Hand-over after the visit to an interpreting service for deaf clients. They build and mend their own loan equipment, and want a glove that reads sign-language signs from the right hand and sends them to a phone. They need ten a year.

**Wearer**
- Size 9 hand, 229 mm round the palm. Wrist 165 mm round.
- Fingers at the middle joints, index to little: 68, 70, 65 and 57 mm round. No more than 1 mm of slack a side there, or readings won't repeat.
- A full fist must stay possible: 90 degrees at the knuckles, 100 at the middle joints, 70 at the end joints. The glove may resist with 0.1 N m at most at any finger joint.

**Use**
- At least 12 signs. Some share a finger shape and differ only in how the hand is tilted.
- Any ordinary phone within 5 m, no cable.
- Indoors and dry. Fast signing shakes the hand at up to 5 g.
- At most 220 g with battery, and nothing more than 40 mm above the back of the hand at rest, or it catches on coat sleeves.
- The wearer closes it with the other hand. The wrist fastening must hold a 20 N pull.

**Power**
- It runs on the 9 V blocks that their meters use: type 6LR61, at most 48.5 x 26.5 x 17.5 mm.
- Five hours on a block, 0.65 W on average. The wearer changes the block without tools.

**Upkeep and price**
- Their technicians must be able to replace any sensor with hand tools and a soldering iron.
- Aim for a cost of 1,500 dollars a glove, labour included.

Our side is a small development workshop with printers, a mill, a lathe, a laser cutter, sewing machines and an electronics bench. The usual moulders, sheet-metal shops, foundries, textile merchants and component distributors are within reach.

**Design reasoning**

**What twelve signs ask of the hand**

Five digits, each read as open or closed, give 2^5 = 32 shapes. Four digits would give 16, which leaves little room to drop shapes that read alike. So every digit gets a bend sensor, and one motion sensor on the hand separates signs that differ only in tilt.

The wearer moves everything, so there are no drives. The loads are small: a 45 g battery at 5 g pulls with 0.045 x 49 = 2.2 N, and the wrist fastening sees 20 N. The harder problem is that cloth and sensors must follow a fist without stiffening it.

**Reading a finger whose back gets longer**

A motion sensor on every finger segment would read more, but costs many small boards and more wiring. Resistive strips are bought parts with two leads each, and the price aim settles it. They measure 10 kilohm flat and up to 40 bent. With a 10 kilohm divider on 3.3 V, that gives 1.65 V flat and 0.66 V at 40 kilohm, plenty for a small controller's analogue inputs.

A strip doesn't stretch, but its path does. On the middle finger it lies about 16.5 mm from the middle joint's centre and 15 mm from the end joint's. A fist adds 1.75 x 16.5 + 1.22 x 15 = 47 mm. A strip sewn down at both ends would stop the fist.

So each strip is held at its root only, and slides in a red silicone sleeve with a 0.3 mm wall. Heat-shrink tube grips strip, solder joints and sleeve at the root, and thread ties hold the sleeve to the finger. The middle finger's sleeve has 66 mm free and stretches by about 70%. Its wall section is 5.9 mm², and at about 0.7 MPa it pulls with 4 N, or 4 x 0.0165 = 0.07 N m at the joint.

Four digits take 74 mm strips. The little finger's is 112 mm long and starts behind the knuckle.

**Cloth that stays on the finger**

A thin unlined glove would fit closely, but the ties are sewn through the outer cloth and their knots would rub. I use a 1 mm shell with a felt lining in each finger, 1.5 mm thick, and 2 mm in the little finger. At the index middle joint the shell is about 27.5 x 26 mm outside. Shell, lining and the lap of the seam take 3 mm a side, which leaves about 21.5 x 20 mm, or 68 mm round.

Side walls cut flat would put two long seams on each finger. Knitted tube has none. Each finger has a root and a stall of tube and a leather tip. Stall and tip begin 6 mm short of their joints and lap by 5 mm. Palm, heel and fingertips are leather for wear, and the backs are stretch fabric.

**Getting a 229 mm hand through a 165 mm wrist**

An elastic wrist would have to stretch by more than a third and then carry the battery. Instead the cuff is about 172 mm round inside and open on the little-finger side. The opening runs on into the side seam, up to the palm.

A leather tab crosses it and closes on hook tape. Its loop patch has about 540 mm², so 20 N gives 0.037 N/mm² in shear, which ordinary hook and loop, good for about 0.07 or more when new, should hold.

**Electronics on the back of the hand**

A box on the forearm would take weight off the hand, but ten sensor leads would cross the wrist, and the motion sensor has to be on the hand anyway. So the board sits on the back of the hand: 70 x 100 x 1.6 mm FR4, long side across.

A 5 mm foam pad keeps its solder joints off the hand. Two foam wedges fill the fall of the hand toward the thumb. The pad is sewn to the glove and stuck to the board, and three thread ties hold the board at its little-finger and wrist edges.

The 40 mm limit favours a right-angle socket for the sensor leads. An upright plug would end 31 mm above the hand before its lead had turned. The sensor leads leave toward the fingers in free loops, since a closing knuckle asks for about 26 mm more lead. The highest wires are the supply pair, routed up to 26 mm above the board's underside. With their bow between the routing points they stay under 35 mm above the hand.

**Living on a 9 V block**

At 9 V, 0.65 W is 72 mA. A Wi-Fi radio commonly draws more than that alone while sending, so the link is a Bluetooth Low Energy module, an HM-10 on a 5 V carrier. It draws about 10 mA, and I allow it 40 mA. Controller, lamps, motion module and dividers take 35 mA.

Linear regulators for 5 V and 3.3 V are enough if the five-hour test bears them out. A switching converter would stretch the run, but adds parts and noise beside the sensor inputs.

The block is the heaviest single item, so it goes under the wrist, across the cuff and clear of the heel of the hand. An elastic loop holds it, and an elastic strap closes both ends and presses on the snap.

**Making ten a year**

No moulding tool pays at this volume. Curved panels are stretched over lasts and trimmed. Back, palm and their linings share one hand last. Finger tubes are pulled over finger lasts, and the linings over slimmer inner ones.

Cuff, tab, patches and knuckle panel are cut flat and rolled, so each has to unroll into one flat outline. The board is etched in-house. Radio and motion sensor are bought modules on sockets.

**Order of sewing, and repair**

1. The back is lined and its opening bound, then palm and heel close against it.
2. Each finger root is drawn over its lining. The digits are sewn on, and the thumb's felt strips go in before its grip closes it. The knuckle panel, cuff and tab follow.
3. Battery loop, sensors, wedges and pad follow.
4. The finished board is stuck down and tied. The sensor leads go in, then the battery, and the strap is drawn over last.

To change a sensor, a technician pulls two pins, cuts four or five ties, solders two leads to a new strip, shrinks a new tube and ties it down.

**Check against the brief**

- Finger fit: met. The linings measure about 68, 69, 66 and 58 mm round, so slack is under 0.2 mm a side, where 1 mm is allowed.
- Wrist: met, 172 mm inside for 165. Closing it with the other hand is to be tested. So is getting the hand in: where the opening ends, the lined glove is only about 230 mm round, for a palm of 229. If the hand sticks there, the opening must run further up the side seam.
- Twelve signs: to be tested. The shapes suffice in number.
- Full fist within 0.1 N m: to be tested. The sleeve takes 0.07, and the cloth adds its own share. If that is more than 0.03, the sleeve needs a thinner wall.
- Any ordinary phone at 5 m: to be tested for range. Some phones don't open the classic Bluetooth serial profile to apps, so the module is a Low Energy one, which does without that profile. Its 27 x 13 mm card sits on a 37 x 16 mm carrier with five pins, which suits the socket, and its 10 mA or so stay within the 40 mA allowed.
- Mass: met, against 220 g. The estimate is 160 g, and adding up the pieces, with the linings as felt, gives nearer 180 g.
- Height: met, under 35 mm of the 40.
- 9 V block, changed without tools: met. The loop is 24 x 15 mm inside and stretches by up to 14% round a block of 26.5 x 17.5 mm. The strap is pulled aside and the snap taken off by hand.
- Five hours: to be tested. 0.55 Ah at the 90 mA maximum gives 6.1 h on rated capacity, which falls at this current.
- 0.65 W average: to be tested. With the radio's full 40 mA, the loads' 75 mA make 0.68 W on a fresh block and 0.56 W at 7.5 V. If run or average misses its mark, a switching converter must replace the linear regulators.
- 20 N at the wrist, and shaking at 5 g: to be tested.
- Sensor repair by hand: met. A bend sensor takes cutters, a needle and the soldering iron, and the motion module unplugs.
- Cost: not costed. Parts and hours must be added up against the 1,500 dollars before release. Resistive strips, bought modules, shared lasts and flat-cut pieces serve it.

These weak spots remain, most with a remedy:

- The knuckles of index, middle and ring finger aren't read, nor is the spread of the fingers. The interpreters have yet to name their twelve signs. If one turns on a knuckle, that finger needs a 112 mm strip from behind it, like the little finger's.
- The thumb has no full lining, and the bare knots of its ties would rub. So two strips of the hand's 1 mm lining felt lie under them, one on either side of the end joint, and the ties catch the outer cloth only. The first tie sits over the heel's lining.
- As a finger curls, its strip draws back from the end joint. In a tight fist the little finger's strip also leaves part of the middle joint.
- The board is open, which suits dry rooms only, and it overhangs the wrist on the thumb side by about 20 mm. Signing hands pass close to faces, and a bare corner of 1.6 mm FR4 could cut. So its thumb-side corners are rounded to 6 mm, and soft rubber edging, 4.6 mm thick, is stuck over them and the edge between. The little-finger side's corners are still square and bare, and the rear one stands about 5 mm past the hand. Both must be rounded and covered too.

design.py (build123d, millimetres) builds the pieces and their assembly, and ends with product, the parts list, where each made piece names the folder of its shop programs. Its other words: bodies: what moves as one, the first standing still; joins: how the copies of a body hold; joints: a tree, each at 0 in the pose drawn; cables: drawn only; order: each copy with the way it comes from, and how far; show: about six seconds of the product at work; stands: false if it is held, hung or bolted down; mounted: what a wall, door or bench holds; slings: cloth or cord fast to two bodies; in_place: wound, tied or threaded where it sits; yearly: how many are made in a year; spec: the ratings, loads, sizes and flows of such a product. Part 1 of 2:

FILE: design.py
"""Sign-reading sensor glove: a lined right-hand work glove with five bend sensors and an open controller board."""

import functools
import math
from collections import Counter, namedtuple

from build123d import *


# Frames: x toward the fingers, y toward the thumb, z = 0 on the board's underside
LIFT = 74
GLOVE_YAW = -8
BOARD = Location((0, 0, LIFT))
GLOVE = Location((0, 0, LIFT), (0, 0, GLOVE_YAW))
FAR = 300

# Cloth
CLOTH = 1
LINING = 1  # 40 gram microfibre
PADDING = 1.5
NEOPRENE = 1.5
SEAM = 5  # the allowance by which each panel laps the next
LAP_RUN = 10  # a panel narrows or widens over this run to lap the next
TOPSTITCH, TOPSTITCH_HIGH, TOPSTITCH_INSET = 0.6, 0.3, 2.5

# Hand, glove size 9 (229 round the palm): rows of x, y from, y to, z from, z to, fullness of the section
SIDE_SEAM = -25
PALM_EDGE = SIDE_SEAM + SEAM
HAND_ROWS = [(-52, -41, 22, -45, -4, 2.7), (-32, -48, 25, -45, -4, 2.7), (-18, -52, 33, -45, -4, 2.8), (2, -54, 42, -43, -4, 2.9),
             (20, -56, 47, -40, -4, 3.2), (36, -62, 50, -38.5, -4.5, 4.4), (58, -62, 50, -37, -6, 4.4), (72, -62, 51, -36, -7, 4.4),
             (86, -62, 53, -36, -7, 4.4)]
WRIST_EDGE, PALM_SEAM, FINGER_SEAM = -47, 11, 68
# The heel's edge laps the back on the thumb side and leaves the vent open on the other, up to where the glove is as wide as the hand
HEEL_FRAME = Location((0, 35, PALM_EDGE), (5, 0, 0))
VENT_BINDING = 12
CREASE_R = 1  # round the ball of the thumb
# Knuckle panel: a flat, a radius and an angle for each roll from its middle outward; middle and radius of its rear and front edges
KNUCKLE_FRAME = Location((54, -6, -5.7), (0, 4, 0))
KNUCKLE_ROLLS = [(18, 220, 5), (2, 38, 13), (2, 10, 76)]
KNUCKLE_EDGES = (-14, 380), (21, 115)
LABEL_FRAME = Location((13, -55, PALM_EDGE), (0, 0, -15)) * Rot(-10, 0, 0)
LABEL_SIZE = (33, 14, 0.5)

# Thumb
THUMB_ROWS = [(-34, 0, 24, -43, -22, 2.2), (-22, 3, 35, -52, -25, 2.2), (-10, 7, 43, -59, -28, 2.2), (6, 15, 51, -65, -31, 2.2), (22, 30, 59, -68, -37, 2.2),
              (46, 44, 71, -70, -43, 2.2), (60, 53, 78, -72, -47, 2.2), (69, 57, 81, -72, -49, 2.2), (80, 61, 80, -72, -51, 2.2)]
THUMB_JOINTS, THUMB_RANGES = (20, 50), (55, 80)
THUMB_STALL_FRAME, THUMB_STALL = Location((9, 37, -49), (0, 0, 11)), 46  # its rear end and its length
THUMB_TIP_FRAME, THUMB_TIP = Location((43, 61, -57), (0, 0, 22)), 40  # the grip covers the pad side of this frame; x at which the tip begins on the outer edge
THUMB_LINE = ((-10, 43, -44), (62, 79, -59.5))  # the sensor lies along the thumb's outer edge
THUMB_SENSOR, THUMB_SLEEVE, THUMB_TIES = -9, "Short sleeve", (8, 44, 62, 72, 82)
# Felt under the knots, on either side of the end joint: along the thumb, measured like the ties; across it and under it
THUMB_LININGS, THUMB_LINING_ROOM = ((38, 65), (68, 86)), ((-7, 7), (-8, FAR))
THUMB_BACK, THUMB_BACK_LEAN = ((-4, 31), (-9, FAR), (-3, FAR)), 20  # along that line, across it and under it; it stops short of the crease

# Fingers: rows of x, y from, y to, depth, fullness; x of the three joints; two points of the line that the sensor lies on;
# slope, lean and depth under that line of the plane in which the red back's edges lie; x of the sensor's root; its sleeve; its ties, measured from that root
Finger = namedtuple("Finger", "rows joints line back sensor sleeve ties")
FINGERS = {
    "Index": Finger([(58, 28, 51, 26, 2.6), (80, 28, 52, 27, 2.6), (98, 28, 54, 27, 2.3), (124, 29, 57, 26, 2.2), (144, 34, 58, 22, 2.2), (161, 38, 57, 19, 2.2)],
                    (67, 116, 139), ((72, 35.5, -8.5), (160, 54.5, -18.5)), (5.5, 0, 2), 66, "Medium sleeve", (10, 30, 56, 74, 89)),
    "Middle": Finger([(58, -1, 26, 27, 3), (80, -1, 26, 27, 3), (98, -1, 26, 27, 2.4), (124, -1, 28, 26, 2.2), (148, 1, 27, 23, 2.2), (170, 4, 25, 19, 2.2)],
                     (70, 119, 144), ((72, 11, -7.5), (172, 16.5, -16)), (5, 3, 1.8), 76, "Medium sleeve", (9, 44, 66, 79, 88)),
    "Ring": Finger([(58, -30, -3, 27, 3), (80, -30, -3, 27, 3), (98, -30, -3, 26, 2.4), (122, -31, -3, 25, 2.2), (144, -30, -5, 22, 2.2), (160, -28, -6, 20, 2.2)],
                   (67, 115, 138), ((72, -17, -7.5), (162, -22.5, -18)), (6.5, 3, 1.8), 72, "Short sleeve", (9, 44, 63, 73, 82)),
    "Little": Finger([(58, -60, -32, 24, 2.8), (80, -60, -32, 24, 2.8), (98, -60, -32, 24, 2.5), (112, -59, -33, 23, 2.3), (128, -56, -35, 21, 2.2), (145, -53, -36, 19, 2.2)],
                     (63, 103, 127), ((72, -55.5, -10.5), (146, -46.5, -16)), (2, 20, 8.5), 24, "Long sleeve", (22, 81, 101, 116)),
}
FINGER_RANGES = (90, 100, 70)
JOINT_NAMES = ("knuckle", "middle joint", "end joint")
# The four roots share the mouth of the hand, wall to wall: y and x of each crotch, and the x at which the fingers have become round
CROTCHES, ROOT_END, ROOT_SPREAD, ROOT_FULLNESS = [(27, 84), (-2, 85), (-31, 80)], 98, 5, 6
WEB_NOTCH = (-21.5, 16)  # middle and height of the room for the wearer's web; the rims of two walls make a seam that stretches as the fingers part
SOCK_LEAD = 6
TIP_DOME, THUMB_DOME = 8, 11
PAD_EDGE = 3  # the pad's rim above the middle of the fingertip
INDEX_PATCH = 94
# Finger linings of microfibre on a stretch knit fill the shell down to the wearer's finger, from crotch to tip: thickness, and how far the root's lap sinks in
FINGER_LININGS = {**dict.fromkeys(("Index", "Middle", "Ring"), (1.5, 0.5)), "Little": (2, 0)}

# Cuff, in the board's frame: 172 round inside when closed. Wraps are degrees round its little-finger side, from the top
CUFF_FROM, CUFF_TO = -74, -37
CUFF_TOP, CUFF_R = -2.5, 22.5
CUFF_THUMB_SIDE, CUFF_LITTLE_SIDE, CUFF_FLARE = 32, -33, 20
BINDING_WIDTH, BINDING_WRAP = 5, 30
VENT_WRAP, VENT_GAP = 90, 6  # under the tab, the vent parts cuff and binding in line with the side seam
HOOK_AT, HOOK_WIDTH, HOOK_WRAP, HOOK_THICK = -53, 30, 58, 1
PILE_INSET, PILE_THICK, PILE_SINK = 4, 1.5, 0.5  # loop tape under the tab, into which the hooks sink
TAB_AT, TAB_WIDTH, TAB_REACH, TAB_WRAP, TAB_THICK, TAB_HEM = -53, 30, 7, 140, 1.5, 3
TAB_LIFT, TAB_RANGE = HOOK_THICK + PILE_THICK - PILE_SINK, 90
STAY_WIDTH, STAY_WRAP = 16, 25  # doubles the tab where it is box-stitched to the cuff, beyond the vent

# Bend sensors: resistive strips of the 2.2 and the 4.5 inch type, both 10 kilohm flat like their dividers; each ends short of its last tie
SHORT_SENSOR, LONG_SENSOR, SENSOR_WIDTH, SENSOR_THICK = 74, 112, 6.4, 0.5
SENSOR_TAB = 6
# Terminal sleeves: length, where the strip's tabs begin in it, the strip's length; each grips 10 or more of film behind the solder joints
Terminal = namedtuple("Terminal", "length inset strip")
TERMINAL, DEEP_TERMINAL = Terminal(22, 6, SHORT_SENSOR), Terminal(34, 2, LONG_SENSOR)
TERMINAL_NECK, TERMINAL_FLARE, TERMINAL_LIP = 5.4, (11, 15), 2.8
# Red sleeves: silicone tube of 6 mm bore, lying oval, held under the terminal sleeve and at the fingertip. A fist stretches it by 60 to 80%
# with about 4 N, and it stays wider than the strip, which slides inside
SLEEVE_WIDTH, SLEEVE_THICK, SLEEVE_WALL = 8.2, 3.8, 0.3
SLEEVE_LENGTHS = {"Short sleeve": 62, "Medium sleeve": 71, "Long sleeve": 85}
SLEEVE_LAP, SLEEVE_ROOT, SLEEVE_FLARE = 6, (7.4, 1.2), 2
THREAD, TIE_WIDTH, TIE_SINK = 0.6, 1.8, 0.1
LEAD_D, LEAD_PAIR = 1.2, 1.4

# Loops of the leads, in the board's frame: from the plug over the hand, then the part that moves with the finger
LEAD_ROUTES = {
    "Thumb": ([(61, 39, 3), (57, 51, 1), (47, 58, -3), (30, 60, -10), (12, 55, -17), (-3, 50, -23), (-11, 47, -31), (-10, 45, -40)], []),
    "Index": ([(62, 30, 5), (65, 43, 10), (72, 50, 15)], [(79, 45, 17), (77, 36, 16), (67, 31, 12), (61, 27, 5), (63, 24, -2)]),
    "Middle": ([(63, 18, 4), (75, 23, 8), (88, 24, 14)], [(94, 15, 18), (91, 4, 18), (81, -1, 14), (72, -3, 10), (68, -1, 3), (72, 1, -3)]),
    "Ring": ([(64, 10, 5), (74, 10, 9), (84, 2, 18.5)], [(84, -10, 19), (77, -20, 16), (66, -24, 12), (60, -25, 5), (63, -26, -2)]),
    "Little": ([(63, -4, 4), (63, -14, 5), (53, -25, 3), (41, -31, -1.8), (35, -46, -2), (26, -53, -3), (14, -53, -4), (11, -60, -4)], []),
}
SUPPLY_ROUTES = {"red": [(-31, 9, 24), (-41, 27, 24), (-54, 41, 14), (-70, 47, -8), (-76, 42, -32), (-78, 33, -48), (-75, 25, -56)],
                 "black": [(-30, 7, 26), (-36, 26, 26), (-50, 43, 15), (-65, 47, -6), (-72, 41, -28), (-76, 31, -45), (-75, 23, -55)]}

# Main board and what plugs into it; 2.54 pitch headers
PITCH = 2.54
BOARD_X, BOARD_Y, BOARD_THICK = 70, 100, 1.6
BOARD_R, EDGING_WALL, EDGING_GRIP = 6, 1.5, 4  # the thumb-side corners, and the soft edging over them and the edge between
PIN, PIN_GRIP, PIN_HOLE, PIN_TAIL, PIN_DEPTH = 0.64, 0.6, 1, 2.6, 6
SOCKET_LONG, SOCKET_BEND = 8.5, 1.6
CORNER_X, CORNER_Y, THREAD_HOLE = 31.5, 47, 1.5
TAB_HOLE_X, TAB_HOLE_D, REGULATOR_Y = -28.5, 3.5, (26, 14.5)
EDGE_HOLE = (-32.5, REGULATOR_Y[0])  # the third thread has a hole of its own beside the regulator's tab
SENSOR_SOCKET, SENSOR_WAYS = (28.5, 33), 14
RADIO_SOCKET, RADIO_WAYS = (-30, -45), 5
MOTION_SOCKET, MOTION_WAYS = (27.5, -25.3), 5
SUPPLY_HEADER, SUPPLY_WAYS = (-29, 5.5), 2
RADIO_SIZE, RADIO_CARD = (16, 37, 1.2), (13, 27, 2.2)
MOTION_SIZE = (20.3, 12.7, 1)
LEAD_PLUG_LENGTH, LEAD_PLUG_D = 17, 2.3
SUPPLY_PLUG_HEIGHT = 14
STITCH_D, STITCH_BITE = 0.9, 5
# Threads that hold the board: its hole, where the thread crosses the edge, where it enters the cloth
STITCHES = {"Front stitch": ((CORNER_X, -CORNER_Y), (21, -(BOARD_Y + STITCH_D) / 2), (24, -50)),
            "Rear stitch": ((-CORNER_X, -CORNER_Y), (-CORNER_X, -(BOARD_Y + STITCH_D) / 2), (-30, -39)),
            "Wrist stitch": (EDGE_HOLE, (-(BOARD_X + STITCH_D) / 2, EDGE_HOLE[1] - 1), (-33, 22))}
# The pad keeps the solder joints off the hand; it is sewn to the glove and stuck to the board, which it holds down on the thumb side
PAD_SIZE, PAD_R = (60, 86, 5), 3
# Foam wedges fill the fall of the hand under the buttons and the sensor socket: x, y from, y to
BOLSTERS, BOLSTER_THICK, BOLSTER_SINK = {"Front bolster": (14, 25, 41), "Rear bolster": (-14, 20, 33)}, 10, 0.1

# IEC 6LR61 block, 24.5 to 26.5 by 15.5 to 17.5, across the underside of the wrist and clear of the heel of the hand
BATTERY_SIZE, BATTERY_R = (46.4, 26, 17), 3
STUD_PITCH, STUD_D, STUD_HIGH = 12.7, (5.7, 8.4), 2.1
SNAP_THICK, SNAP_GAP, SNAP_GRIP = 4, 0.4, 0.04
# An elastic loop round the block and an elastic strap over both its ends and the snap; drawn unstretched: a block lengthens the loop by 3 to 14%
LOOP_WIDTH, LOOP_THICK, LOOP_GAP = 24, 3, 0.5
LOOP_ROOM, LOOP_R = (24, 15), 3
STRAP_WIDTH, STRAP_THICK, STRAP_R = 15, 1.5, 1.5
STRAP_ROOM = (49, LOOP_ROOM[1] + 2 * LOOP_THICK - STRAP_THICK)
BATTERY_AT = (-54, 20)


def within(xs, ys=(-FAR, FAR), zs=(-FAR, FAR)):
    """The block between three pairs of cuts."""
    return Solid.make_box(xs[1] - xs[0], ys[1] - ys[0], zs[1] - zs[0], Plane((xs[0], ys[0], zs[0])))


def ramp(x, start, end):
    """0 before start, 1 after end, and smooth between."""
    t = min(max((x - start) / (end - start), 0), 1)
    return t * t * (3 - 2 * t)


def row_at(rows, x):
    """The row at x, on curves that pass through the given rows and never overshoot."""
    rates = [[(v - u) / (b[0] - a[0]) for u, v in zip(a, b)] for a, b in zip(rows, rows[1:])]
    slopes = [rates[0], *([2 * p * q / (p + q) if p * q > 0 else 0 for p, q in zip(a, b)] for a, b in zip(rates, rates[1:])), rates[-1]]
    k = min(max(sum(row[0] <= x for row in rows) - 1, 0), len(rates) - 1)
    h = rows[k + 1][0] - rows[k][0]
    t = (x - rows[k][0]) / h
    return [(1 + 2 * t) * (1 - t) ** 2 * a + t * (1 - t) ** 2 * h * p + t * t * (3 - 2 * t) * b + t * t * (t - 1) * h * q
            for a, b, p, q in zip(rows[k], rows[k + 1], slopes[k], slopes[k + 1])]


def outline(x, y0, y1, z0, z1, n, mid=None, count=32):
    """Points round a section that is widest at height mid; n = 2 is an ellipse, 5 nearly square."""
    mid = (z0 + z1) / 2 if mid is None else mid
    points = []
    for k in range(count):
        c, s = math.sin(math.tau * k / count), -math.cos(math.tau * k / count)
        r = (abs(c) ** n + abs(s) ** n) ** (-1 / n)
        points.append(Vector(x, (y0 + y1) / 2 + (y1 - y0) / 2 * r * c, mid + (z1 - mid if s > 0 else mid - z0) * r * s))
    return points


def closed(points):
    return Wire([Edge.make_spline(points, periodic=True, parameters=list(range(len(points) + 1)))])


def last(row, start, end, out, domes=(0, 0), mid=None, step=6, section=outline):
    """A glover's last: the smooth solid through row(x), grown by out all round, with a dome of the given depth at either end."""
    first, final = start + domes[0], end - domes[1]
    count = round((final - first) / step)
    stations = [(first + (final - first) * k / count, 0, 0) for k in range(count + 1)]
    turns = [math.radians(a) for a in (22, 42, 58, 72, 84)]
    stations = [(first, -domes[0], a) for a in reversed(turns) if domes[0]] + stations + [(final, domes[1], a) for a in turns if domes[1]]
    sections = []
    for x, dome, turn in stations:
        at = x + dome * math.sin(turn)
        here, ahead = row(at), row(at + 0.5)
        y0, y1, z0, z1 = (here[i] + way * out * math.hypot(1, (ahead[i] - here[i]) / 0.5) for i, way in zip((1, 2, 3, 4), (-1, 1, -1, 1)))
        dy, dz = (1 - math.cos(turn)) * (y1 - y0) / 2, (1 - math.cos(turn)) * (z1 - z0) / 2
        sections.append(closed(section(at + out * math.copysign(math.sin(turn), dome), y0 + dy, y1 - dy, z0 + dz, z1 - dz, here[5], mid)))
    return Solid.make_loft(sections)


def on_line(line, x):
    a, b = map(Vector, line)
    return a + (b - a) * ((x - a.X) / (b.X - a.X))


def finger_row(name, x):
    """A finger's section, raised until its back meets the line of the sensor."""
    _, y0, y1, depth, n = row_at(FINGERS[name].rows, x)
    crest = on_line(FINGERS[name].line, x)
    aside = max(abs(crest.Y - (y0 + y1) / 2) - (SLEEVE_WIDTH - SLEEVE_THICK) / 2, 0) / ((y1 - y0) / 2)
    mid = crest.Z - depth / 2 * (1 - aside ** n) ** (1 / n)
    return x, y0, y1, mid - depth / 2, mid + depth / 2, n


def hand_height(x, y, out=0):
    """The height of the back of the hand, grown by out."""
    _, y0, y1, _, z1, n = row_at(HAND_ROWS, x)
    return SIDE_SEAM + (z1 + out - SIDE_SEAM) * (1 - abs((2 * y - y0 - y1) / (y1 - y0 + 2 * out)) ** n) ** (1 / n)


def hand_top(x, y):
    """The same under a point of the board."""
    spot = (Rot(0, 0, -GLOVE_YAW) * Pos(x, y)).position
    return hand_height(spot.X, spot.Y)


def eased(row, steps, wide=0, deep=0):
    """A row that grows all round by each step, an x and an amount, and is larger at its sides by wide and at top and bottom by deep."""
    x, y0, y1, z0, z1, n = row
    more = sum(amount * ramp(x, at - LAP_RUN, at) for at, amount in steps)
    return x, y0 - more - wide, y1 + more + wide, z0 - more - deep, z1 + more + deep, n


@functools.cache
def hand(out, steps=()):
    return last(lambda x: eased(row_at(HAND_ROWS, x), steps), HAND_ROWS[0][0], HAND_ROWS[-1][0], out, mid=SIDE_SEAM)


@functools.cache
def thumb(out, steps=(), deep=0):
    row = lambda x: eased(row_at(THUMB_ROWS, x), steps, deep=deep)
    return last(row, THUMB_ROWS[0][0], THUMB_ROWS[-1][0] + deep, out, (THUMB_DOME, THUMB_DOME))


def heel(end, out):
    """The ball of the thumb, blended into the hand, which widens to lap over the palm; it runs on a little beyond end."""
    with BuildPart() as part:
        add([hand(out + CLOTH, ((PALM_SEAM, CLOTH),)), thumb(out)])
        add(within((-FAR, end + 1.5)), mode=Mode.INTERSECT)
        ball, palm = part.faces().filter_by(GeomType.PLANE, reverse=True).sort_by(SortBy.AREA)[-2:]
        fillet([edge for edge in ball.edges() if edge in palm.edges()], CREASE_R - out)
    return part.part


def thumb_stall(out):
    """Tucked into the heel and into the tip, and flat where it lies against the palm."""
    return thumb(out - CLOTH, ((PALM_SEAM + SEAM + LAP_RUN, 2 * CLOTH), (THUMB_TIP, -CLOTH))) - hand(CLOTH - out)


def crotches(name):
    """y and x of the crotch on either side of a finger, with the way in which its neighbour lies."""
    k = list(FINGERS).index(name)
    return [(*CROTCHES[i], side) for i, side in ((k - 1, 1), (k, -1)) if 0 <= i < len(CROTCHES)]


def mouth(name, x, out, points):
    """Where the rays through a section's points meet the finger's share of the hand's mouth."""
    _, y0, y1, z0, z1, n = row_at(HAND_ROWS, min(x, HAND_ROWS[-1][0]))
    grow, middle = out - CLOTH, sum(points, Vector()) / len(points)
    share = max(abs(y - middle.Y) for y, _, _ in crotches(name)) + ROOT_SPREAD + out

    def outside(p):
        high = (z1 - SIDE_SEAM if p.Z > SIDE_SEAM else SIDE_SEAM - z0) + grow
        across = abs(p.Y - (y0 + y1) / 2) / ((y1 - y0) / 2 + grow)
        return max(across ** n + abs((p.Z - SIDE_SEAM) / high) ** n,
                   abs((p.Y - middle.Y) / share) ** ROOT_FULLNESS + abs((p.Z - middle.Z) / share) ** ROOT_FULLNESS) > 1

    met = []
    for point in points:
        reach, step = 1, 0.5
        while step > 1e-4:
            reach, step = reach + (-step if outside(middle + (point - middle) * reach) else step), step / 2
        met.append(middle + (point - middle) * reach)
    return met


@functools.cache
def finger(name, out, steps=(), wide=0, longer=0):
    """Round at the tip; at the root it widens to fill its share of the hand's mouth."""
    def section(x, *sizes):
        points, t = outline(x, *sizes), ramp(x, FINGER_SEAM, ROOT_END)
        return points if t == 1 else [a + (b - a) * t for a, b in zip(mouth(name, x, out, points), points)]

    rows = FINGERS[name].rows
    row = lambda x: eased(finger_row(name, x), steps, wide)
    return last(row, rows[0][0], rows[-1][0] + wide + longer, out, (0, TIP_DOME), step=5, section=section)


def web_boss(y, x, side):
    """Stands out of a root's wall, and leaves the notch for the wearer's web when it is trimmed off."""
    middle, high = WEB_NOTCH
    with BuildPart() as part:
        with BuildSketch(Plane.XZ.offset(side * CLOTH - y)):
            with Locations((x / 2, middle)):
                SlotOverall(x, high)
        extrude(amount=-side * 3 * CLOTH, taper=45)
    return part.part


def walls(name, out):
    """The room that a finger leaves to its neighbours."""
    return [within((0, ROOT_END), sorted((y + side * out, side * FAR))) for y, _, side in crotches(name)]


def finger_root(name, out):
    """The finger, flat where it lies against its neighbours, and tucked in at its end."""
    return finger(name, out, ((seams(name)[1], -CLOTH),)).cut(*walls(name, out)).fuse(*(web_boss(*crotch) for crotch in crotches(name)))


def inner_finger(name, out):
    """Lies against root and stall, dips under their lap, and runs on to the end of the fingertip."""
    stall, dip = seams(name)[1], CLOTH - FINGER_LININGS[name][1]
    return finger(name, out, ((stall, -dip), (stall + SEAM + LAP_RUN, dip)), longer=CLOTH).cut(*walls(name, out))


@functools.cache
def wrist(out):
    """Flat above and below, round at the sides, flaring toward the little finger."""
    r, lean = CUFF_R + out, math.cos(math.radians(CUFF_FLARE))
    near = CUFF_THUMB_SIDE - CUFF_R
    with BuildPart() as part:
        for x in (CUFF_FROM - 5, CUFF_TO + 5):
            far = roll_line(x)
            with BuildSketch(Plane.YZ.offset(x).shift_origin((x, 0, CUFF_TOP - CUFF_R))):
                with BuildLine():
                    Line((far, r), (near, r))
                    ThreePointArc((near, r), (near + r, 0), (near, -r))
                    Line((near, -r), (far, -r))
                    EllipticalCenterArc((far, 0), r / lean, r, start_angle=90, arc_size=180)
                make_face()
        loft(ruled=True)
    return part.part


def roll_line(x):
    """The y at which the cuff's flat top rolls over toward the little finger."""
    flare = math.radians(CUFF_FLARE)
    return CUFF_LITTLE_SIDE + CUFF_R / math.cos(flare) - (x - CUFF_FROM) * math.tan(flare)


def centre(row):
    return Vector(row[0], (row[1] + row[2]) / 2, (row[3] + row[4]) / 2)


def seams(name):
    """Where a finger's root, stall and tip begin."""
    return FINGER_SEAM - SEAM, *(x - SOCK_LEAD for x in FINGERS[name].joints[1:])


def line_frame(line, x, up):
    """At x on a line of the cloth: along it, and out of the cloth."""
    along = (Vector(line[1]) - Vector(line[0])).normalized()
    return Plane(on_line(line, x), along, (Vector(up) - along * along.dot(Vector(up))).normalized()).location


def roll_frame(x, wrap=0):
    """On the cuff, so many degrees round its little-finger side; in the board's frame."""
    return Location((x, roll_line(x), CUFF_TOP - CUFF_R), (0, 0, -CUFF_FLARE)) * Rot(wrap, 0, 0) * Pos(0, 0, CUFF_R)


def between_crotches(name, frame=Location()):
    """A finger's share of the hand's width, as the y of a frame."""
    ys = {side: (frame.inverse() * Pos(FINGER_SEAM, y, hand_height(FINGER_SEAM, y))).position.Y for y, _, side in crotches(name)}
    return ys.get(-1, -FAR), ys.get(1, FAR)


def back_frame(name):
    """Slopes and leans with a finger, with z = 0 on the edges of its red back."""
    slope, lean, depth = FINGERS[name].back
    return Location(on_line(FINGERS[name].line, FINGER_SEAM), (0, slope, 0)) * Rot(lean, 0, 0) * Pos(0, 0, -depth)


# Panels that are stretched over a last: its two sizes between which they lie, and their cuts in x, y and z of their own frame
Panel = namedtuple("Panel", "last inner outer cuts frame", defaults=[Location()])
ALL = (-FAR, FAR)
THUMB_BACK_FRAME = line_frame(THUMB_LINE, THUMB_LINE[0][0], (0, 1, 0)) * Rot(THUMB_BACK_LEAN, 0, 0)
THUMB_LINING_FRAME = line_frame(THUMB_LINE, THUMB_SENSOR, (0, 1, 0))
PANELS = {
    "Back": Panel(hand, -CLOTH, 0, ((WRIST_EDGE, FINGER_SEAM), ALL, (SIDE_SEAM, FAR))),
    "Back lining": Panel(hand, -CLOTH - LINING, -CLOTH, ((WRIST_EDGE, FINGER_SEAM - SEAM), ALL, (SIDE_SEAM, FAR))),
    "Palm": Panel(hand, 0, CLOTH, ((PALM_SEAM, FINGER_SEAM), ALL, (-FAR, PALM_EDGE))),
    "Palm lining": Panel(hand, -LINING, 0, ((PALM_SEAM, FINGER_SEAM), ALL, (-FAR, SIDE_SEAM))),
    "Heel": Panel(functools.partial(heel, PALM_SEAM + SEAM), -CLOTH, 0, ((WRIST_EDGE, PALM_SEAM + SEAM), ALL, (-FAR, 0)), HEEL_FRAME),
    "Heel lining": Panel(functools.partial(heel, PALM_SEAM), -CLOTH - LINING, -CLOTH, ((WRIST_EDGE, PALM_SEAM - SEAM), ALL, (-FAR, -SEAM - CLOTH)), HEEL_FRAME),
    "Thumb back": Panel(thumb, 0, CLOTH, THUMB_BACK, THUMB_BACK_FRAME),
    "Thumb stall": Panel(thumb_stall, -CLOTH, 0, ((0, THUMB_STALL),), THUMB_STALL_FRAME),
    "Thumb tip": Panel(thumb, 0, CLOTH, ((0, FAR), (-SEAM, FAR)), THUMB_TIP_FRAME),
    "Thumb grip": Panel(functools.partial(thumb, deep=CLOTH), 0, CLOTH, ((0, FAR), (-FAR, 0)), THUMB_TIP_FRAME),
    "Thumb stall lining": Panel(thumb_stall, -CLOTH - LINING, -CLOTH, (THUMB_LININGS[0], *THUMB_LINING_ROOM), THUMB_LINING_FRAME),
    "Thumb tip lining": Panel(thumb, -LINING, 0, (THUMB_LININGS[1], *THUMB_LINING_ROOM), THUMB_LINING_FRAME),
}
for name in FINGERS:  # a root laps inside back, palm and stall, a stall inside the tip, and the pad over the tip
    shape, (root, stall, tip), frame = functools.partial(finger, name), seams(name), back_frame(name)
    rim = centre(finger_row(name, FINGERS[name].rows[-1][0] - TIP_DOME)).Z + PAD_EDGE
    PANELS[f"{name} root"] = Panel(functools.partial(finger_root, name), -CLOTH, 0, ((root, stall + SEAM), between_crotches(name)))
    PANELS[f"{name} stall"] = Panel(shape, -CLOTH, 0, ((stall, tip + SEAM),))
    PANELS[f"{name} tip"] = Panel(shape, 0, CLOTH, ((tip, FAR), ALL, (rim - SEAM, FAR)))
    PANELS[f"{name} pad"] = Panel(functools.partial(shape, wide=CLOTH), 0, CLOTH, ((tip, FAR), ALL, (-FAR, rim)))
    ends = [(x - FINGER_SEAM) / math.cos(math.radians(FINGERS[name].back[0])) for x in (FINGER_SEAM, *((INDEX_PATCH, stall) if name == "Index" else ()), tip)]
    for kind, cut in zip(("root back", "patch", "back") if name == "Index" else ("back",), zip(ends, ends[1:])):
        PANELS[f"{name} {kind}"] = Panel(shape, 0, CLOTH, (cut, between_crotches(name, frame), (0, FAR)), frame)
    crotch = max(x for _, x, _ in crotches(name))
    PANELS[f"{name} lining"] = Panel(functools.partial(inner_finger, name), -CLOTH - FINGER_LININGS[name][0], -CLOTH, ((crotch, FAR),))


def skin(form, inner, outer, keep, *away):
    """The cloth between two sizes of one last, as far as it lies in keep and in none of away."""
    with BuildPart() as part:
        add(form(outer))
        add(keep, mode=Mode.INTERSECT)
        add(form(inner), mode=Mode.SUBTRACT)
        for cut in away:
            add(cut, mode=Mode.SUBTRACT)
    return part.part


def make_panel(name):
    panel = PANELS[name]
    return skin(lambda out: panel.frame.inverse() * panel.last(out), panel.inner, panel.outer, within(*panel.cuts))


def make_vent_binding():
    """Covers the edge of the back along the vent, from the cuff to the bar tack at the palm."""
    edge = within((-FAR, PALM_SEAM - LAP_RUN / 2), (-FAR, 0), (SIDE_SEAM, SIDE_SEAM + VENT_BINDING))
    return skin(hand, 0, CLOTH, edge, Rot(0, 0, -GLOVE_YAW) * within((-FAR, CUFF_TO)))


KNUCKLE_HALF = sum(flat + math.radians(turn) * (radius + PADDING / 2) for flat, radius, turn in KNUCKLE_ROLLS)


def knuckle_station(across):
    """On the knuckle panel's underside, so far from its middle as the panel lies flat."""
    at, side, left = Location(), math.copysign(1, across), abs(across)
    for flat, radius, turn in KNUCKLE_ROLLS:
        run, fibre = min(left, flat), radius + PADDING / 2
        arc = min(left - run, math.radians(turn) * fibre)
        at, left = at * Pos(0, side * run, -radius) * Rot(-side * math.degrees(arc / fibre), 0, 0) * Pos(0, 0, radius), left - run - arc
    return at


def over_knuckles(lift, thick, stitch=False):
    """A layer of the knuckle panel: between its two arcs, or the line of stitches along the front one."""
    with BuildPart() as part:
        for across in (KNUCKLE_HALF * k / 20 for k in range(-20, 21)):
            rear, front = (middle - radius + math.sqrt(radius ** 2 - across ** 2) for middle, radius in KNUCKLE_EDGES)
            start, width = (front - TOPSTITCH_INSET, TOPSTITCH) if stitch else (rear, front - rear)
            with BuildSketch(Plane(knuckle_station(across) * Pos(start, 0, lift) * Rot(90, 0, 0))):
                Rectangle(width, thick, align=Align.MIN)
        loft()
    return part.part


def make_knuckle_panel():
    return over_knuckles(0, PADDING)


def make_knuckle_stitching():
    return over_knuckles(PADDING, TOPSTITCH_HIGH, stitch=True)


def rolled(width, lift, thick, wrap, reach=0):
    """A band on the cuff: flat for reach, then round the little-finger side through wrap degrees."""
    with BuildPart() as part:
        with BuildSketch(Plane.XZ):
            with Locations((0, lift + thick / 2)):
                Rectangle(width, thick)
        revolve(axis=Axis((0, 0, -CUFF_R), (1, 0, 0)), revolution_arc=wrap)
        if reach:
            add(within((-width / 2, width / 2), (0, reach), (lift, lift + thick)))
    return part.part


def sector(start, wrap):
    """All of the cuff's little-finger side from start degrees on, through wrap."""
    return roll_frame(TAB_AT, start) * rolled(FAR, -CUFF_R / 2, CUFF_R, wrap)


def make_cuff():
    return skin(wrist, -NEOPRENE, 0, within((CUFF_FROM, CUFF_TO)), sector(VENT_WRAP, VENT_GAP))


def make_cuff_binding():
    """Round the mouth of the cuff, and on along the upper edge of the vent."""
    bare = within((CUFF_FROM + BINDING_WIDTH, FAR)) - sector(VENT_WRAP - BINDING_WRAP, BINDING_WRAP + VENT_GAP)
    return skin(wrist, 0, CLOTH, within((CUFF_FROM, CUFF_TO)), bare, sector(VENT_WRAP, VENT_GAP))


def make_cuff_stitching():
    x = CUFF_FROM + BINDING_WIDTH - TOPSTITCH_INSET
    return skin(wrist, CLOTH, CLOTH + TOPSTITCH_HIGH, within((x, x + TOPSTITCH)), sector(VENT_WRAP, VENT_GAP))


def hook_outline(inset):
    """Square across the wrist, with a round end at the edge of the cuff's flat top."""
    with BuildPart() as part:
        with BuildSketch(Plane.XY.offset(CUFF_TOP - CUFF_R)):
            with Locations((HOOK_AT, CUFF_THUMB_SIDE - CUFF_R - FAR / 2)):
                SlotOverall(FAR - 2 * inset, HOOK_WIDTH - 2 * inset, rotation=90)
        extrude(amount=2 * CUFF_R)
    return part.part


def make_hook_patch():
    return skin(wrist, 0, HOOK_THICK, hook_outline(0), sector(HOOK_WRAP, 90))


def make_hook_stitching():
    return skin(wrist, HOOK_THICK, HOOK_THICK + TOPSTITCH_HIGH, hook_outline(TOPSTITCH_INSET), hook_outline(TOPSTITCH_INSET + TOPSTITCH), sector(HOOK_WRAP, 90))


def tab_shape(inset, lift, thick, wrap=TAB_WRAP):
    """The closing tab's round-ended outline, drawn in by inset."""
    r = TAB_WIDTH / 2 - inset
    with BuildPart() as part:
        add(rolled(2 * r, lift, thick, wrap, TAB_REACH))
        with BuildSketch(Plane.XY.offset(-5)):
            with Locations((0, TAB_REACH - TAB_WIDTH / 2)):
                Rectangle(2 * TAB_WIDTH, TAB_WIDTH, align=(Align.CENTER, Align.MIN))
                Circle(r, mode=Mode.SUBTRACT)
        extrude(amount=15, mode=Mode.SUBTRACT)
    return part.part


def make_tab():
    return tab_shape(0, TAB_LIFT, TAB_THICK)


def make_loop_patch():
    return tab_shape(PILE_INSET, TAB_LIFT - PILE_THICK, PILE_THICK, HOOK_WRAP)


def make_tab_stay():
    return rolled(STAY_WIDTH, 0, TAB_LIFT, STAY_WRAP)


def tab_border(inset, width, thick):
    with BuildPart() as part:
        add(tab_shape(inset, TAB_LIFT + TAB_THICK, thick))
        add(tab_shape(inset + width, TAB_LIFT, TAB_THICK + 2 * CLOTH), mode=Mode.SUBTRACT)
    return part.part


def make_tab_binding():
    return tab_border(0, TAB_HEM, CLOTH)


def make_tab_stitching():
    """Holds the loop tape under the tab."""
    return tab_border(PILE_INSET + TOPSTITCH, TOPSTITCH, TOPSTITCH_HIGH)


def make_label():
    with BuildPart() as part:
        Box(*LABEL_SIZE, align=(Align.MIN, Align.MAX, Align.MIN))
    return part.part


def make_pad():
    with BuildPart() as part:
        with BuildSketch():
            RectangleRounded(*PAD_SIZE[:2], PAD_R)
        extrude(amount=PAD_SIZE[2])
    return part.part


def bolster_edge(name):
    """Three points of the line on which a bolster sits on the hand: y, z."""
    x, start, end = BOLSTERS[name]
    return [(y, hand_top(x, y) - BOLSTER_SINK) for y in (start, (start + end) / 2, end)]


def make_bolster(name):
    """Lying as it is cut: x is the board's y, and y its z."""
    inner, middle, outer = bolster_edge(name)
    with BuildPart() as part:
        with BuildSketch():
            with BuildLine():
                ThreePointArc(inner, middle, outer)
                Polyline(outer, (outer[0], -PAD_SIZE[2]), (inner[0], -PAD_SIZE[2]), inner)
            make_face()
        extrude(amount=BOLSTER_THICK / 2, both=True)
    return part.part


def make_sensor(length):
    """Along x from the ends of its tabs, printed face up."""
    stem, film = SENSOR_TAB, 2 * SENSOR_TAB
    with BuildPart() as part:
        with BuildSketch():
            Polygon((stem, -2), (film, -2), (film + 2, -SENSOR_WIDTH / 2), (length, -SENSOR_WIDTH / 2),
                    (length, SENSOR_WIDTH / 2), (film + 2, SENSOR_WIDTH / 2), (film, 2), (stem, 2), align=None)
            with Locations(*[(stem - SENSOR_TAB / 2, side * PITCH / 2) for side in (-1, 1)]):
                Rectangle(SENSOR_TAB, 1)
        extrude(amount=SENSOR_THICK / 2, both=True)
    return part.part


def ovals(stations, inset=0):
    """The solid along x through flat ovals: x, width, thickness."""
    with BuildPart() as part:
        for x, width, thick in stations:
            with BuildSketch(Plane.YZ.offset(x)):
                SlotOverall(width - 2 * inset, thick - 2 * inset)
        loft(ruled=True)
    return part.part


def sleeve_body(length, inset=0):
    """From the end of the terminal sleeve, under which its root is pressed flat."""
    full = SLEEVE_WIDTH, SLEEVE_THICK
    return ovals([(-SLEEVE_LAP, *SLEEVE_ROOT), (-SLEEVE_FLARE, *SLEEVE_ROOT), (SLEEVE_FLARE, *full), (length, *full)], inset)


def make_sleeve(length):
    with BuildPart() as part:
        add(sleeve_body(length))
        add(sleeve_body(length, SLEEVE_WALL), mode=Mode.SUBTRACT)
    return part.part


def make_terminal_sleeve(terminal):
    """Shrunk over the ends of the two leads, the sensor's tabs and neck, and the root of the red sleeve."""
    length, inset, strip = terminal
    widths = (0, TERMINAL_NECK), (TERMINAL_FLARE[0], TERMINAL_NECK), (TERMINAL_FLARE[1], SLEEVE_WIDTH), (length - SLEEVE_LAP, SLEEVE_WIDTH)
    with BuildPart() as part:
        add(ovals([*((x, width, SLEEVE_THICK) for x, width in widths), (length, SLEEVE_WIDTH, TERMINAL_LIP)]))
        with BuildSketch(Plane.YZ):
            with GridLocations(PITCH, 0, 2, 1):
                Circle(LEAD_D / 2 + 0.1)
        extrude(amount=inset + SENSOR_TAB, mode=Mode.SUBTRACT)
        add(Pos(inset, 0, 0) * make_sensor(strip), mode=Mode.SUBTRACT)
        add(Pos(length, 0, 0) * sleeve_body(length), mode=Mode.SUBTRACT)
    return part.part


def make_tie(width):
    """A few turns of thread round a sleeve, with their knot."""
    with BuildPart() as part:
        with BuildSketch(Plane.YZ):
            SlotOverall(width + 2 * THREAD, SLEEVE_THICK + 2 * THREAD)
        extrude(amount=TIE_WIDTH / 2, both=True)
        fillet(part.edges().filter_by(lambda edge: abs(edge.center().X) > TIE_WIDTH / 4), THREAD / 2)
        with BuildSketch(Plane((0, -width / 2 - THREAD / 4, 0), z_dir=(0, -2, 1))):
            Circle(THREAD * 0.8)
        extrude(amount=TIE_WIDTH)
        with BuildSketch(Plane.YZ):
            SlotOverall(width, SLEEVE_THICK)
        extrude(amount=TIE_WIDTH, both=True, mode=Mode.SUBTRACT)
    return part.part


def pin_row(ways):
    return [(0, -k * PITCH) for k in range(ways)]


def on_board(at, turn=0):
    return Location((*at, BOARD_THICK), (0, 0, turn))


HEADERS = {"Sensor socket": (on_board(SENSOR_SOCKET), SENSOR_WAYS), "Radio socket": (on_board(RADIO_SOCKET, 90), RADIO_WAYS),
           "Motion socket": (on_board(MOTION_SOCKET), MOTION_WAYS), "Supply header": (on_board(SUPPLY_HEADER), SUPPLY_WAYS)}
THREAD_HOLES = [(CORNER_X, CORNER_Y), (CORNER_X, -CORNER_Y), (-CORNER_X, -CORNER_Y), EDGE_HOLE]


def make_main_board():
    with BuildPart() as part:
        with BuildSketch():
            RectangleRounded(BOARD_X, BOARD_Y, BOARD_R)
            Rectangle(BOARD_X, BOARD_Y / 2, align=(Align.CENTER, Align.MAX))  # square corners on the little-finger side
            with Locations(*THREAD_HOLES):
                Circle(THREAD_HOLE / 2, mode=Mode.SUBTRACT)
            with Locations(*[(TAB_HOLE_X, y) for y in REGULATOR_Y]):
                Circle(TAB_HOLE_D / 2, mode=Mode.SUBTRACT)
            with Locations(*[tuple((place * Pos(pin)).position)[:2] for place, ways in HEADERS.values() for pin in pin_row(ways)]):
                Circle(PIN_HOLE / 2, mode=Mode.SUBTRACT)
        extrude(amount=BOARD_THICK)
    return part.part


def make_board_edging():
    """A soft U profile over the board's thumb-side edge and round its corners."""
    with BuildPart() as part:
        with BuildSketch(Plane.XY.offset(-EDGING_WALL)):
            RectangleRounded(BOARD_X + 2 * EDGING_WALL, BOARD_Y + 2 * EDGING_WALL, BOARD_R + EDGING_WALL)
            RectangleRounded(BOARD_X - 2 * EDGING_GRIP, BOARD_Y - 2 * EDGING_GRIP, BOARD_R - EDGING_GRIP, mode=Mode.SUBTRACT)
        extrude(amount=BOARD_THICK + 2 * EDGING_WALL)
        with BuildSketch():
            RectangleRounded(BOARD_X, BOARD_Y, BOARD_R)
        extrude(amount=BOARD_THICK, mode=Mode.SUBTRACT)
        add(within(ALL, (BOARD_Y / 2 - BOARD_R, FAR)), mode=Mode.INTERSECT)
    return part.part


def pins(ways, xs, zs, size=PIN):
    """A row of square pins, or of the rooms that take them."""
    return [within(xs, (y - size / 2, y + size / 2), zs) for _, y in pin_row(ways)]


def strip(ways, xs, zs):
    """The moulded body of a header."""
    return within(xs, (PITCH / 2 - ways * PITCH, PITCH / 2), zs)


UPRIGHT, LEVEL, ONE_PITCH = (-PIN / 2, PIN / 2), ((PITCH - PIN) / 2, (PITCH + PIN) / 2), (-PITCH / 2, PITCH / 2)
SOCKET_MOUTH = SOCKET_BEND + SOCKET_LONG


def make_angled_socket(ways):
    """Right-angle socket strip, 2.54 pitch, mouths toward +x."""
    with BuildPart() as part:
        add(strip(ways, (SOCKET_BEND, SOCKET_MOUTH), (0, PITCH)))
        add(pins(ways, (0, SOCKET_BEND), LEVEL))
        add(pins(ways, UPRIGHT, (-PIN_TAIL, LEVEL[1])))
        add(pins(ways, (SOCKET_MOUTH - PIN_DEPTH, SOCKET_MOUTH), LEVEL, PIN_GRIP), mode=Mode.SUBTRACT)
        add(pins(ways, (SOCKET_MOUTH - 0.5, SOCKET_MOUTH), (PITCH / 2 - PIN, PITCH / 2 + PIN), 2 * PIN), mode=Mode.SUBTRACT)
    return part.part


def make_motion_socket():
    with BuildPart() as part:
        add(strip(MOTION_WAYS, ONE_PITCH, (0, SOCKET_LONG)))
        add(pins(MOTION_WAYS, UPRIGHT, (-PIN_TAIL, 0)))
        add(pins(MOTION_WAYS, UPRIGHT, (SOCKET_LONG - PIN_DEPTH, SOCKET_LONG), PIN_GRIP), mode=Mode.SUBTRACT)
    return part.part


def make_supply_header():
    with BuildPart() as part:
        add(strip(SUPPLY_WAYS, ONE_PITCH, (0, PITCH)))
        add(pins(SUPPLY_WAYS, UPRIGHT, (-PIN_TAIL, PITCH + PIN_DEPTH)))
    return part.part


def make_supply_plug():
    top = PITCH + SUPPLY_PLUG_HEIGHT
    with BuildPart() as part:
        add(strip(SUPPLY_WAYS, ONE_PITCH, (PITCH, top)))
        add(pins(SUPPLY_WAYS, UPRIGHT, (PITCH, PITCH + PIN_DEPTH), PIN_GRIP), mode=Mode.SUBTRACT)
        add(pins(SUPPLY_WAYS, (-0.9, 0.9), (top - 4, top), 1.8), mode=Mode.SUBTRACT)
    return part.part


def make_lead_plug():
    """One crimped pin in black heat-shrink, in the frame of a socket's first way."""
    with BuildPart() as part:
        with BuildSketch(Plane.YZ.offset(SOCKET_MOUTH)):
            with Locations((0, PITCH / 2)):
                Circle(LEAD_PLUG_D / 2)
        extrude(amount=LEAD_PLUG_LENGTH)
        chamfer(part.edges().filter_by(GeomType.CIRCLE), 0.3)
        add(pins(1, (SOCKET_MOUTH - PIN_DEPTH, SOCKET_MOUTH), LEVEL))
    return part.part


def make_radio_module():
    """HM-10 carrier lying face down, with the radio card and the angled pins under it; in its socket's frame."""
    (width, length, thick), (card_width, card_length, card_thick) = RADIO_SIZE, RADIO_CARD
    column, under, middle = SOCKET_MOUTH + PITCH / 2, 2 * PITCH, -RADIO_WAYS * PITCH / 2
    end = column - 2 + length
    with BuildPart() as part:
        add(within((end - length, end), (middle - width / 2, middle + width / 2), (under, under + thick)))
        add(within((end - card_length, end), (middle - card_width / 2, middle + card_width / 2), (under - card_thick, under)))
        add(strip(RADIO_WAYS, (SOCKET_MOUTH, SOCKET_MOUTH + PITCH), (PITCH, under)))
        add(pins(RADIO_WAYS, (column - PIN / 2, column + PIN / 2), (LEVEL[0], under + thick + 0.8)))
        add(pins(RADIO_WAYS, (SOCKET_MOUTH - PIN_DEPTH, column), LEVEL))
        with Locations((column, -RADIO_WAYS * PITCH, under + thick)):
            Hole(PIN_HOLE / 2)
    return part.part


def make_motion_module():
    """MinIMU-9 lying face down on its pins; in its socket's frame."""
    length, width, thick = MOTION_SIZE
    under, far = SOCKET_LONG + PITCH, PITCH / 2 - length
    with BuildPart() as part:
        add(within((far, PITCH / 2), (PITCH / 2 - width, PITCH / 2), (under, under + thick)))
        add(strip(MOTION_WAYS, ONE_PITCH, (SOCKET_LONG, under)))
        add(pins(MOTION_WAYS, UPRIGHT, (SOCKET_LONG - PIN_DEPTH, under + thick + 0.8)))
        with Locations((-9, -3, under), (-14, -8, under)):  # gyroscope, accelerometer with compass
            Box(3, 3, 1, align=(Align.CENTER, Align.CENTER, Align.MAX))
        with Locations((far + PITCH, -PITCH / 2, under + thick)):
            Hole(1.1)
    return part.part


def make_stitch(name):
    """Up through a hole of the board, over its edge and back down into the cloth."""
    hole, edge, cloth = STITCHES[name]
    top, low = BOARD_THICK + STITCH_D / 2, -STITCH_D
    ends = [(x, cloth[1], hand_top(x, cloth[1]) - 0.1) for x in (cloth[0] + STITCH_BITE / 2, cloth[0] - STITCH_BITE / 2)]
    with BuildPart() as part:
        with BuildLine() as path:
            FilletPolyline(ends[0], (*hole, low), (*hole, top), (*edge, top), (*edge, low), ends[1], radius=0.6)
        with BuildSketch(Plane(ends[0], z_dir=Vector(*hole, low) - Vector(ends[0]))):
            Circle(STITCH_D / 2)
        sweep(path=path.line)
        bite = Vector(ends[1]) - Vector(ends[0])
        with BuildSketch(Plane(Vector(ends[0]) - bite.normalized() * STITCH_D, z_dir=bite)):  # lies on the cloth that it passes under
            Circle(THREAD / 2)
        extrude(amount=bite.length + 2 * STITCH_D)
    return part.part


STUDS = [((side * STUD_PITCH / 2, 0), d) for side, d in zip((1, -1), STUD_D)]


def make_battery():
    with BuildPart() as part:
        with BuildSketch(Plane.YZ):
            RectangleRounded(*BATTERY_SIZE[1:], BATTERY_R)
        extrude(amount=BATTERY_SIZE[0])
        with BuildSketch(Plane.YZ):
            for at, d in STUDS:
                with Locations(at):
                    Circle(d / 2)
        extrude(amount=-STUD_HIGH)
    return part.part


def make_battery_snap():
    with BuildPart() as part:
        with BuildSketch(Plane.YZ.offset(-SNAP_GAP)):
            SlotOverall(BATTERY_SIZE[1], STUD_PITCH)
        extrude(amount=SNAP_GAP - SNAP_THICK)
        with BuildSketch(Plane.YZ):
            for at, d in STUDS:
                with Locations(at):
                    Circle((d - SNAP_GRIP) / 2)
        extrude(amount=-STUD_HIGH - SNAP_GAP, mode=Mode.SUBTRACT)
    return part.part


def band(room, width, thick, radius, gap):
    """A strip of elastic round a room; its two ends, a gap apart, are sewn to the cuff."""
    with BuildPart() as part:
        with BuildSketch(Plane.YZ):
            RectangleRounded(*(size + 2 * thick for size in room), radius + thick)
            RectangleRounded(*room, radius, mode=Mode.SUBTRACT)
            Rectangle(gap, room[1], align=(Align.CENTER, Align.MIN), mode=Mode.SUBTRACT)
        extrude(amount=width / 2, both=True)
    return part.part


def make_battery_loop():
    return band(LOOP_ROOM, LOOP_WIDTH, LOOP_THICK, LOOP_R, LOOP_GAP)


def make_battery_strap():
    return band(STRAP_ROOM, STRAP_WIDTH, STRAP_THICK, STRAP_R, LOOP_WIDTH)


def placed(name):
    return GLOVE * PANELS[name].frame


def sensor_place(line, x, up):
    """The root of a sensor that lies on its ties along a line of the cloth."""
    return GLOVE * line_frame(line, x, up) * Pos(0, 0, CLOTH + THREAD + SLEEVE_THICK / 2 - TIE_SINK)


def bolster_place(name):
    return BOARD * Plane.YZ.offset(BOLSTERS[name][0]).location

# The five digits from the thumb on: where the sensor lies, its sleeve and its ties
DIGITS = {"Thumb": (sensor_place(THUMB_LINE, THUMB_SENSOR, (0, 1, 0)), THUMB_SLEEVE, THUMB_TIES),
          **{name: (sensor_place(f.line, f.sensor, (0, 0, 1)), f.sleeve, f.ties) for name, f in FINGERS.items()}}
TERMINALS = {name: DEEP_TERMINAL if name == "Little" else TERMINAL for name in DIGITS}
SENSOR_PAIRS = {name: (3 * k, 3 * k + 1) for k, name in enumerate(DIGITS)}  # ways of the socket, one left free between pairs
BATTERY = BOARD * Location((*BATTERY_AT, CUFF_TOP - 2 * CUFF_R - LOOP_THICK - LOOP_ROOM[1] / 2), (0, 0, -90))
BATTERY_MIDDLE = BATTERY * Pos((BATTERY_SIZE[0] - SNAP_THICK) / 2, 0, 0)
TAB, TAB_ROOT = BOARD * roll_frame(TAB_AT), BOARD * roll_frame(TAB_AT, TAB_WRAP - STAY_WRAP)
SOCKETS = {name: BOARD * place for name, (place, _) in HEADERS.items()}

if __name__ == "__main__":
    sensor, terminal, lead_plug = make_sensor(SHORT_SENSOR), make_terminal_sleeve(TERMINAL), make_lead_plug()
    tie, anchor = make_tie(SLEEVE_WIDTH), make_tie(TERMINAL_NECK)
    short_places, long_place = [place for name, (place, _, _) in DIGITS.items() if name != "Little"], DIGITS["Little"][0]
    sleeves = {kind: [place * Pos(TERMINALS[name].length, 0, 0) * make_sleeve(length) for name, (place, sleeve, _) in DIGITS.items() if sleeve == kind]
               for kind, length in SLEEVE_LENGTHS.items()}
    assembly = Compound(children=[
        placed("Back") * make_panel("Back"),  # Back-1
        placed("Back lining") * make_panel("Back lining"),  # Back lining-1
        placed("Palm") * make_panel("Palm"),  # Palm-1
        placed("Palm lining") * make_panel("Palm lining"),  # Palm lining-1
        placed("Heel") * make_panel("Heel"),  # Heel-1
        placed("Heel lining") * make_panel("Heel lining"),  # Heel lining-1
        placed("Thumb back") * make_panel("Thumb back"),  # Thumb back-1
        placed("Thumb stall") * make_panel("Thumb stall"),  # Thumb stall-1
        placed("Thumb tip") * make_panel("Thumb tip"),  # Thumb tip-1
        placed("Thumb grip") * make_panel("Thumb grip"),  # Thumb grip-1
        placed("Thumb stall lining") * make_panel("Thumb stall lining"),  # Thumb stall lining-1
        placed("Thumb tip lining") * make_panel("Thumb tip lining"),  # Thumb tip lining-1
        placed("Index root") * make_panel("Index root"),  # Index root-1
        placed("Index stall") * make_panel("Index stall"),  # Index stall-1
        placed("Index tip") * make_panel("Index tip"),  # Index tip-1
        placed("Index pad") * make_panel("Index pad"),  # Index pad-1
        placed("Index root back") * make_panel("Index root back"),  # Index root back-1
        placed("Index patch") * make_panel("Index patch"),  # Index patch-1
        placed("Index back") * make_panel("Index back"),  # Index back-1
        placed("Index lining") * make_panel("Index lining"),  # Index lining-1
        placed("Middle root") * make_panel("Middle root"),  # Middle root-1
        placed("Middle stall") * make_panel("Middle stall"),  # Middle stall-1
        placed("Middle tip") * make_panel("Middle tip"),  # Middle tip-1
        placed("Middle pad") * make_panel("Middle pad"),  # Middle pad-1
        placed("Middle back") * make_panel("Middle back"),  # Middle back-1
        placed("Middle lining") * make_panel("Middle lining"),  # Middle lining-1
        placed("Ring root") * make_panel("Ring root"),  # Ring root-1
        placed("Ring stall") * make_panel("Ring stall"),  # Ring stall-1
        placed("Ring tip") * make_panel("Ring tip"),  # Ring tip-1
        placed("Ring pad") * make_panel("Ring pad"),  # Ring pad-1
        placed("Ring back") * make_panel("Ring back"),  # Ring back-1
        placed("Ring lining") * make_panel("Ring lining"),  # Ring lining-1
        placed("Little root") * make_panel("Little root"),  # Little root-1
        placed("Little stall") * make_panel("Little stall"),  # Little stall-1
        placed("Little tip") * make_panel("Little tip"),  # Little tip-1
        placed("Little pad") * make_panel("Little pad"),  # Little pad-1
        placed("Little back") * make_panel("Little back"),  # Little back-1
        placed("Little lining") * make_panel("Little lining"),  # Little lining-1
        GLOVE * make_vent_binding(),  # Vent binding-1
        GLOVE * KNUCKLE_FRAME * make_knuckle_panel(),  # Knuckle panel-1
        GLOVE * KNUCKLE_FRAME * make_knuckle_stitching(),  # Knuckle stitching-1
        GLOVE * LABEL_FRAME * make_label(),  # Label-1
        BOARD * make_cuff(),  # Cuff-1
        BOARD * make_cuff_binding(),  # Cuff binding-1
        BOARD * make_cuff_stitching(),  # Cuff stitching-1
        BOARD * make_hook_patch(),  # Hook patch-1
        BOARD * make_hook_stitching(),  # Hook stitching-1
        TAB_ROOT * make_tab_stay(),  # Tab stay-1
        TAB * make_tab(),  # Tab-1
        TAB * make_loop_patch(),  # Loop patch-1
        TAB * make_tab_binding(),  # Tab binding-1
        TAB * make_tab_stitching(),  # Tab stitching-1
        BATTERY_MIDDLE * make_battery_loop(),  # Battery loop-1
        BATTERY_MIDDLE * Location((0, 0, -STRAP_THICK / 2), (0, 0, 90)) * make_battery_strap(),  # Battery strap-1
        BATTERY * make_battery(),  # Battery-1
        BATTERY * make_battery_snap(),  # Battery snap-1
        *[place * Pos(TERMINAL.inset, 0, 0) * sensor for place in short_places],  # Bend sensor
        long_place * Pos(DEEP_TERMINAL.inset, 0, 0) * make_sensor(LONG_SENSOR),  # Long bend sensor-1
        *[place * terminal for place in short_places],  # Terminal sleeve
        long_place * make_terminal_sleeve(DEEP_TERMINAL),  # Deep terminal sleeve-1
        *sleeves["Short sleeve"],  # Short sleeve
        *sleeves["Medium sleeve"],  # Medium sleeve
        *sleeves["Long sleeve"],  # Long sleeve
        *[place * Pos(x, 0, 0) * anchor for place, _, ties in DIGITS.values() for x in ties if x < TERMINAL_FLARE[0]],  # Anchor tie
        *[place * Pos(x, 0, 0) * tie for place, _, ties in DIGITS.values() for x in ties if x > TERMINAL_FLARE[0]],  # Tie
        BOARD * Pos(0, 0, -PAD_SIZE[2]) * make_pad(),  # Board pad-1
        bolster_place("Front bolster") * make_bolster("Front bolster"),  # Front bolster-1
        bolster_place("Rear bolster") * make_bolster("Rear bolster"),  # Rear bolster-1
        BOARD * make_main_board(),  # Main board-1
        BOARD * make_board_edging(),  # Board edging-1
        BOARD * make_stitch("Front stitch"),  # Front stitch-1
        BOARD * make_stitch("Rear stitch"),  # Rear stitch-1
        BOARD * make_stitch("Wrist stitch"),  # Wrist stitch-1
        SOCKETS["Sensor socket"] * make_angled_socket(SENSOR_WAYS),  # Sensor socket-1
        *[SOCKETS["Sensor socket"] * Pos(0, -way * PITCH) * lead_plug for pair in SENSOR_PAIRS.values() for way in pair],  # Lead plug
        SOCKETS["Radio socket"] * make_angled_socket(RADIO_WAYS),  # Radio socket-1
        SOCKETS["Radio socket"] * make_radio_module(),  # Radio module-1
        SOCKETS["Motion socket"] * make_motion_socket(),  # Motion socket-1
        SOCKETS["Motion socket"] * make_motion_module(),  # Motion module-1
        SOCKETS["Supply header"] * make_supply_header(),  # Supply header-1
        SOCKETS["Supply header"] * make_supply_plug(),  # Supply plug-1
    ])


def one(name):
    return f"{name}-1"


def stalls(name):
    """The lengths of a digit, each of which bends at its own joint."""
    return [one(f"{name} {kind}") for kind in (("stall", "tip") if name == "Thumb" else ("root", "stall", "tip"))]


def phalanges(name):
    return [f"{name.lower()} {kind} phalanx" for kind in ("first", "second", "third")[:len(stalls(name))]]


def hinges(name):
    """Name, centre and range of each joint of a digit."""
    if name == "Thumb":
        return [(f"thumb {kind} joint", centre(row_at(THUMB_ROWS, x)), turn) for kind, x, turn in zip(("base", "end"), THUMB_JOINTS, THUMB_RANGES)]
    return [(f"{name.lower()} {kind}", centre(finger_row(name, x)), turn) for kind, x, turn in zip(JOINT_NAMES, FINGERS[name].joints, FINGER_RANGES)]


def point(frame, *at):
    return (frame * Pos(*at)).position


def way(frame, *direction):
    return list(point(frame, *direction) - frame.position)


def cloth_under(name, x):
    """The panel that a tie at x is sewn to."""
    if name == "Thumb":
        return "Thumb back" if x < PALM_SEAM else "Thumb stall" if x < THUMB_TIP else "Thumb tip"
    _, stall, tip = seams(name)
    if name == "Index" and x < stall:
        return "Index root back" if x < INDEX_PATCH else "Index patch"
    return "Knuckle panel" if x < FINGER_SEAM else f"{name} back" if x < tip else f"{name} tip"


def lead(colour, stations, start, end):
    """A wire through (body, point) stations, leaving along start and arriving along end."""
    ways = [start, *(list((b[1] - a[1]).normalized()) for a, b in zip(stations, stations[2:])), end]
    return {"d": LEAD_D, "finish": f"{colour} plastic", "through": [[body, list(at), direction] for (body, at), direction in zip(stations, ways)]}


def put(name, *direction, travel=40):
    return {"put": [one(name)], "from": list(direction), "travel": travel}


def next_copy(name):
    counts[name] += 1
    return f"{name}-{counts[name]}"


bodies, joins, joints, slings, cables, digit_steps, sensor_steps = {"hand": [one("Back"), one("Knuckle panel")]}, [], [], [], [], [], []
counts = Counter()
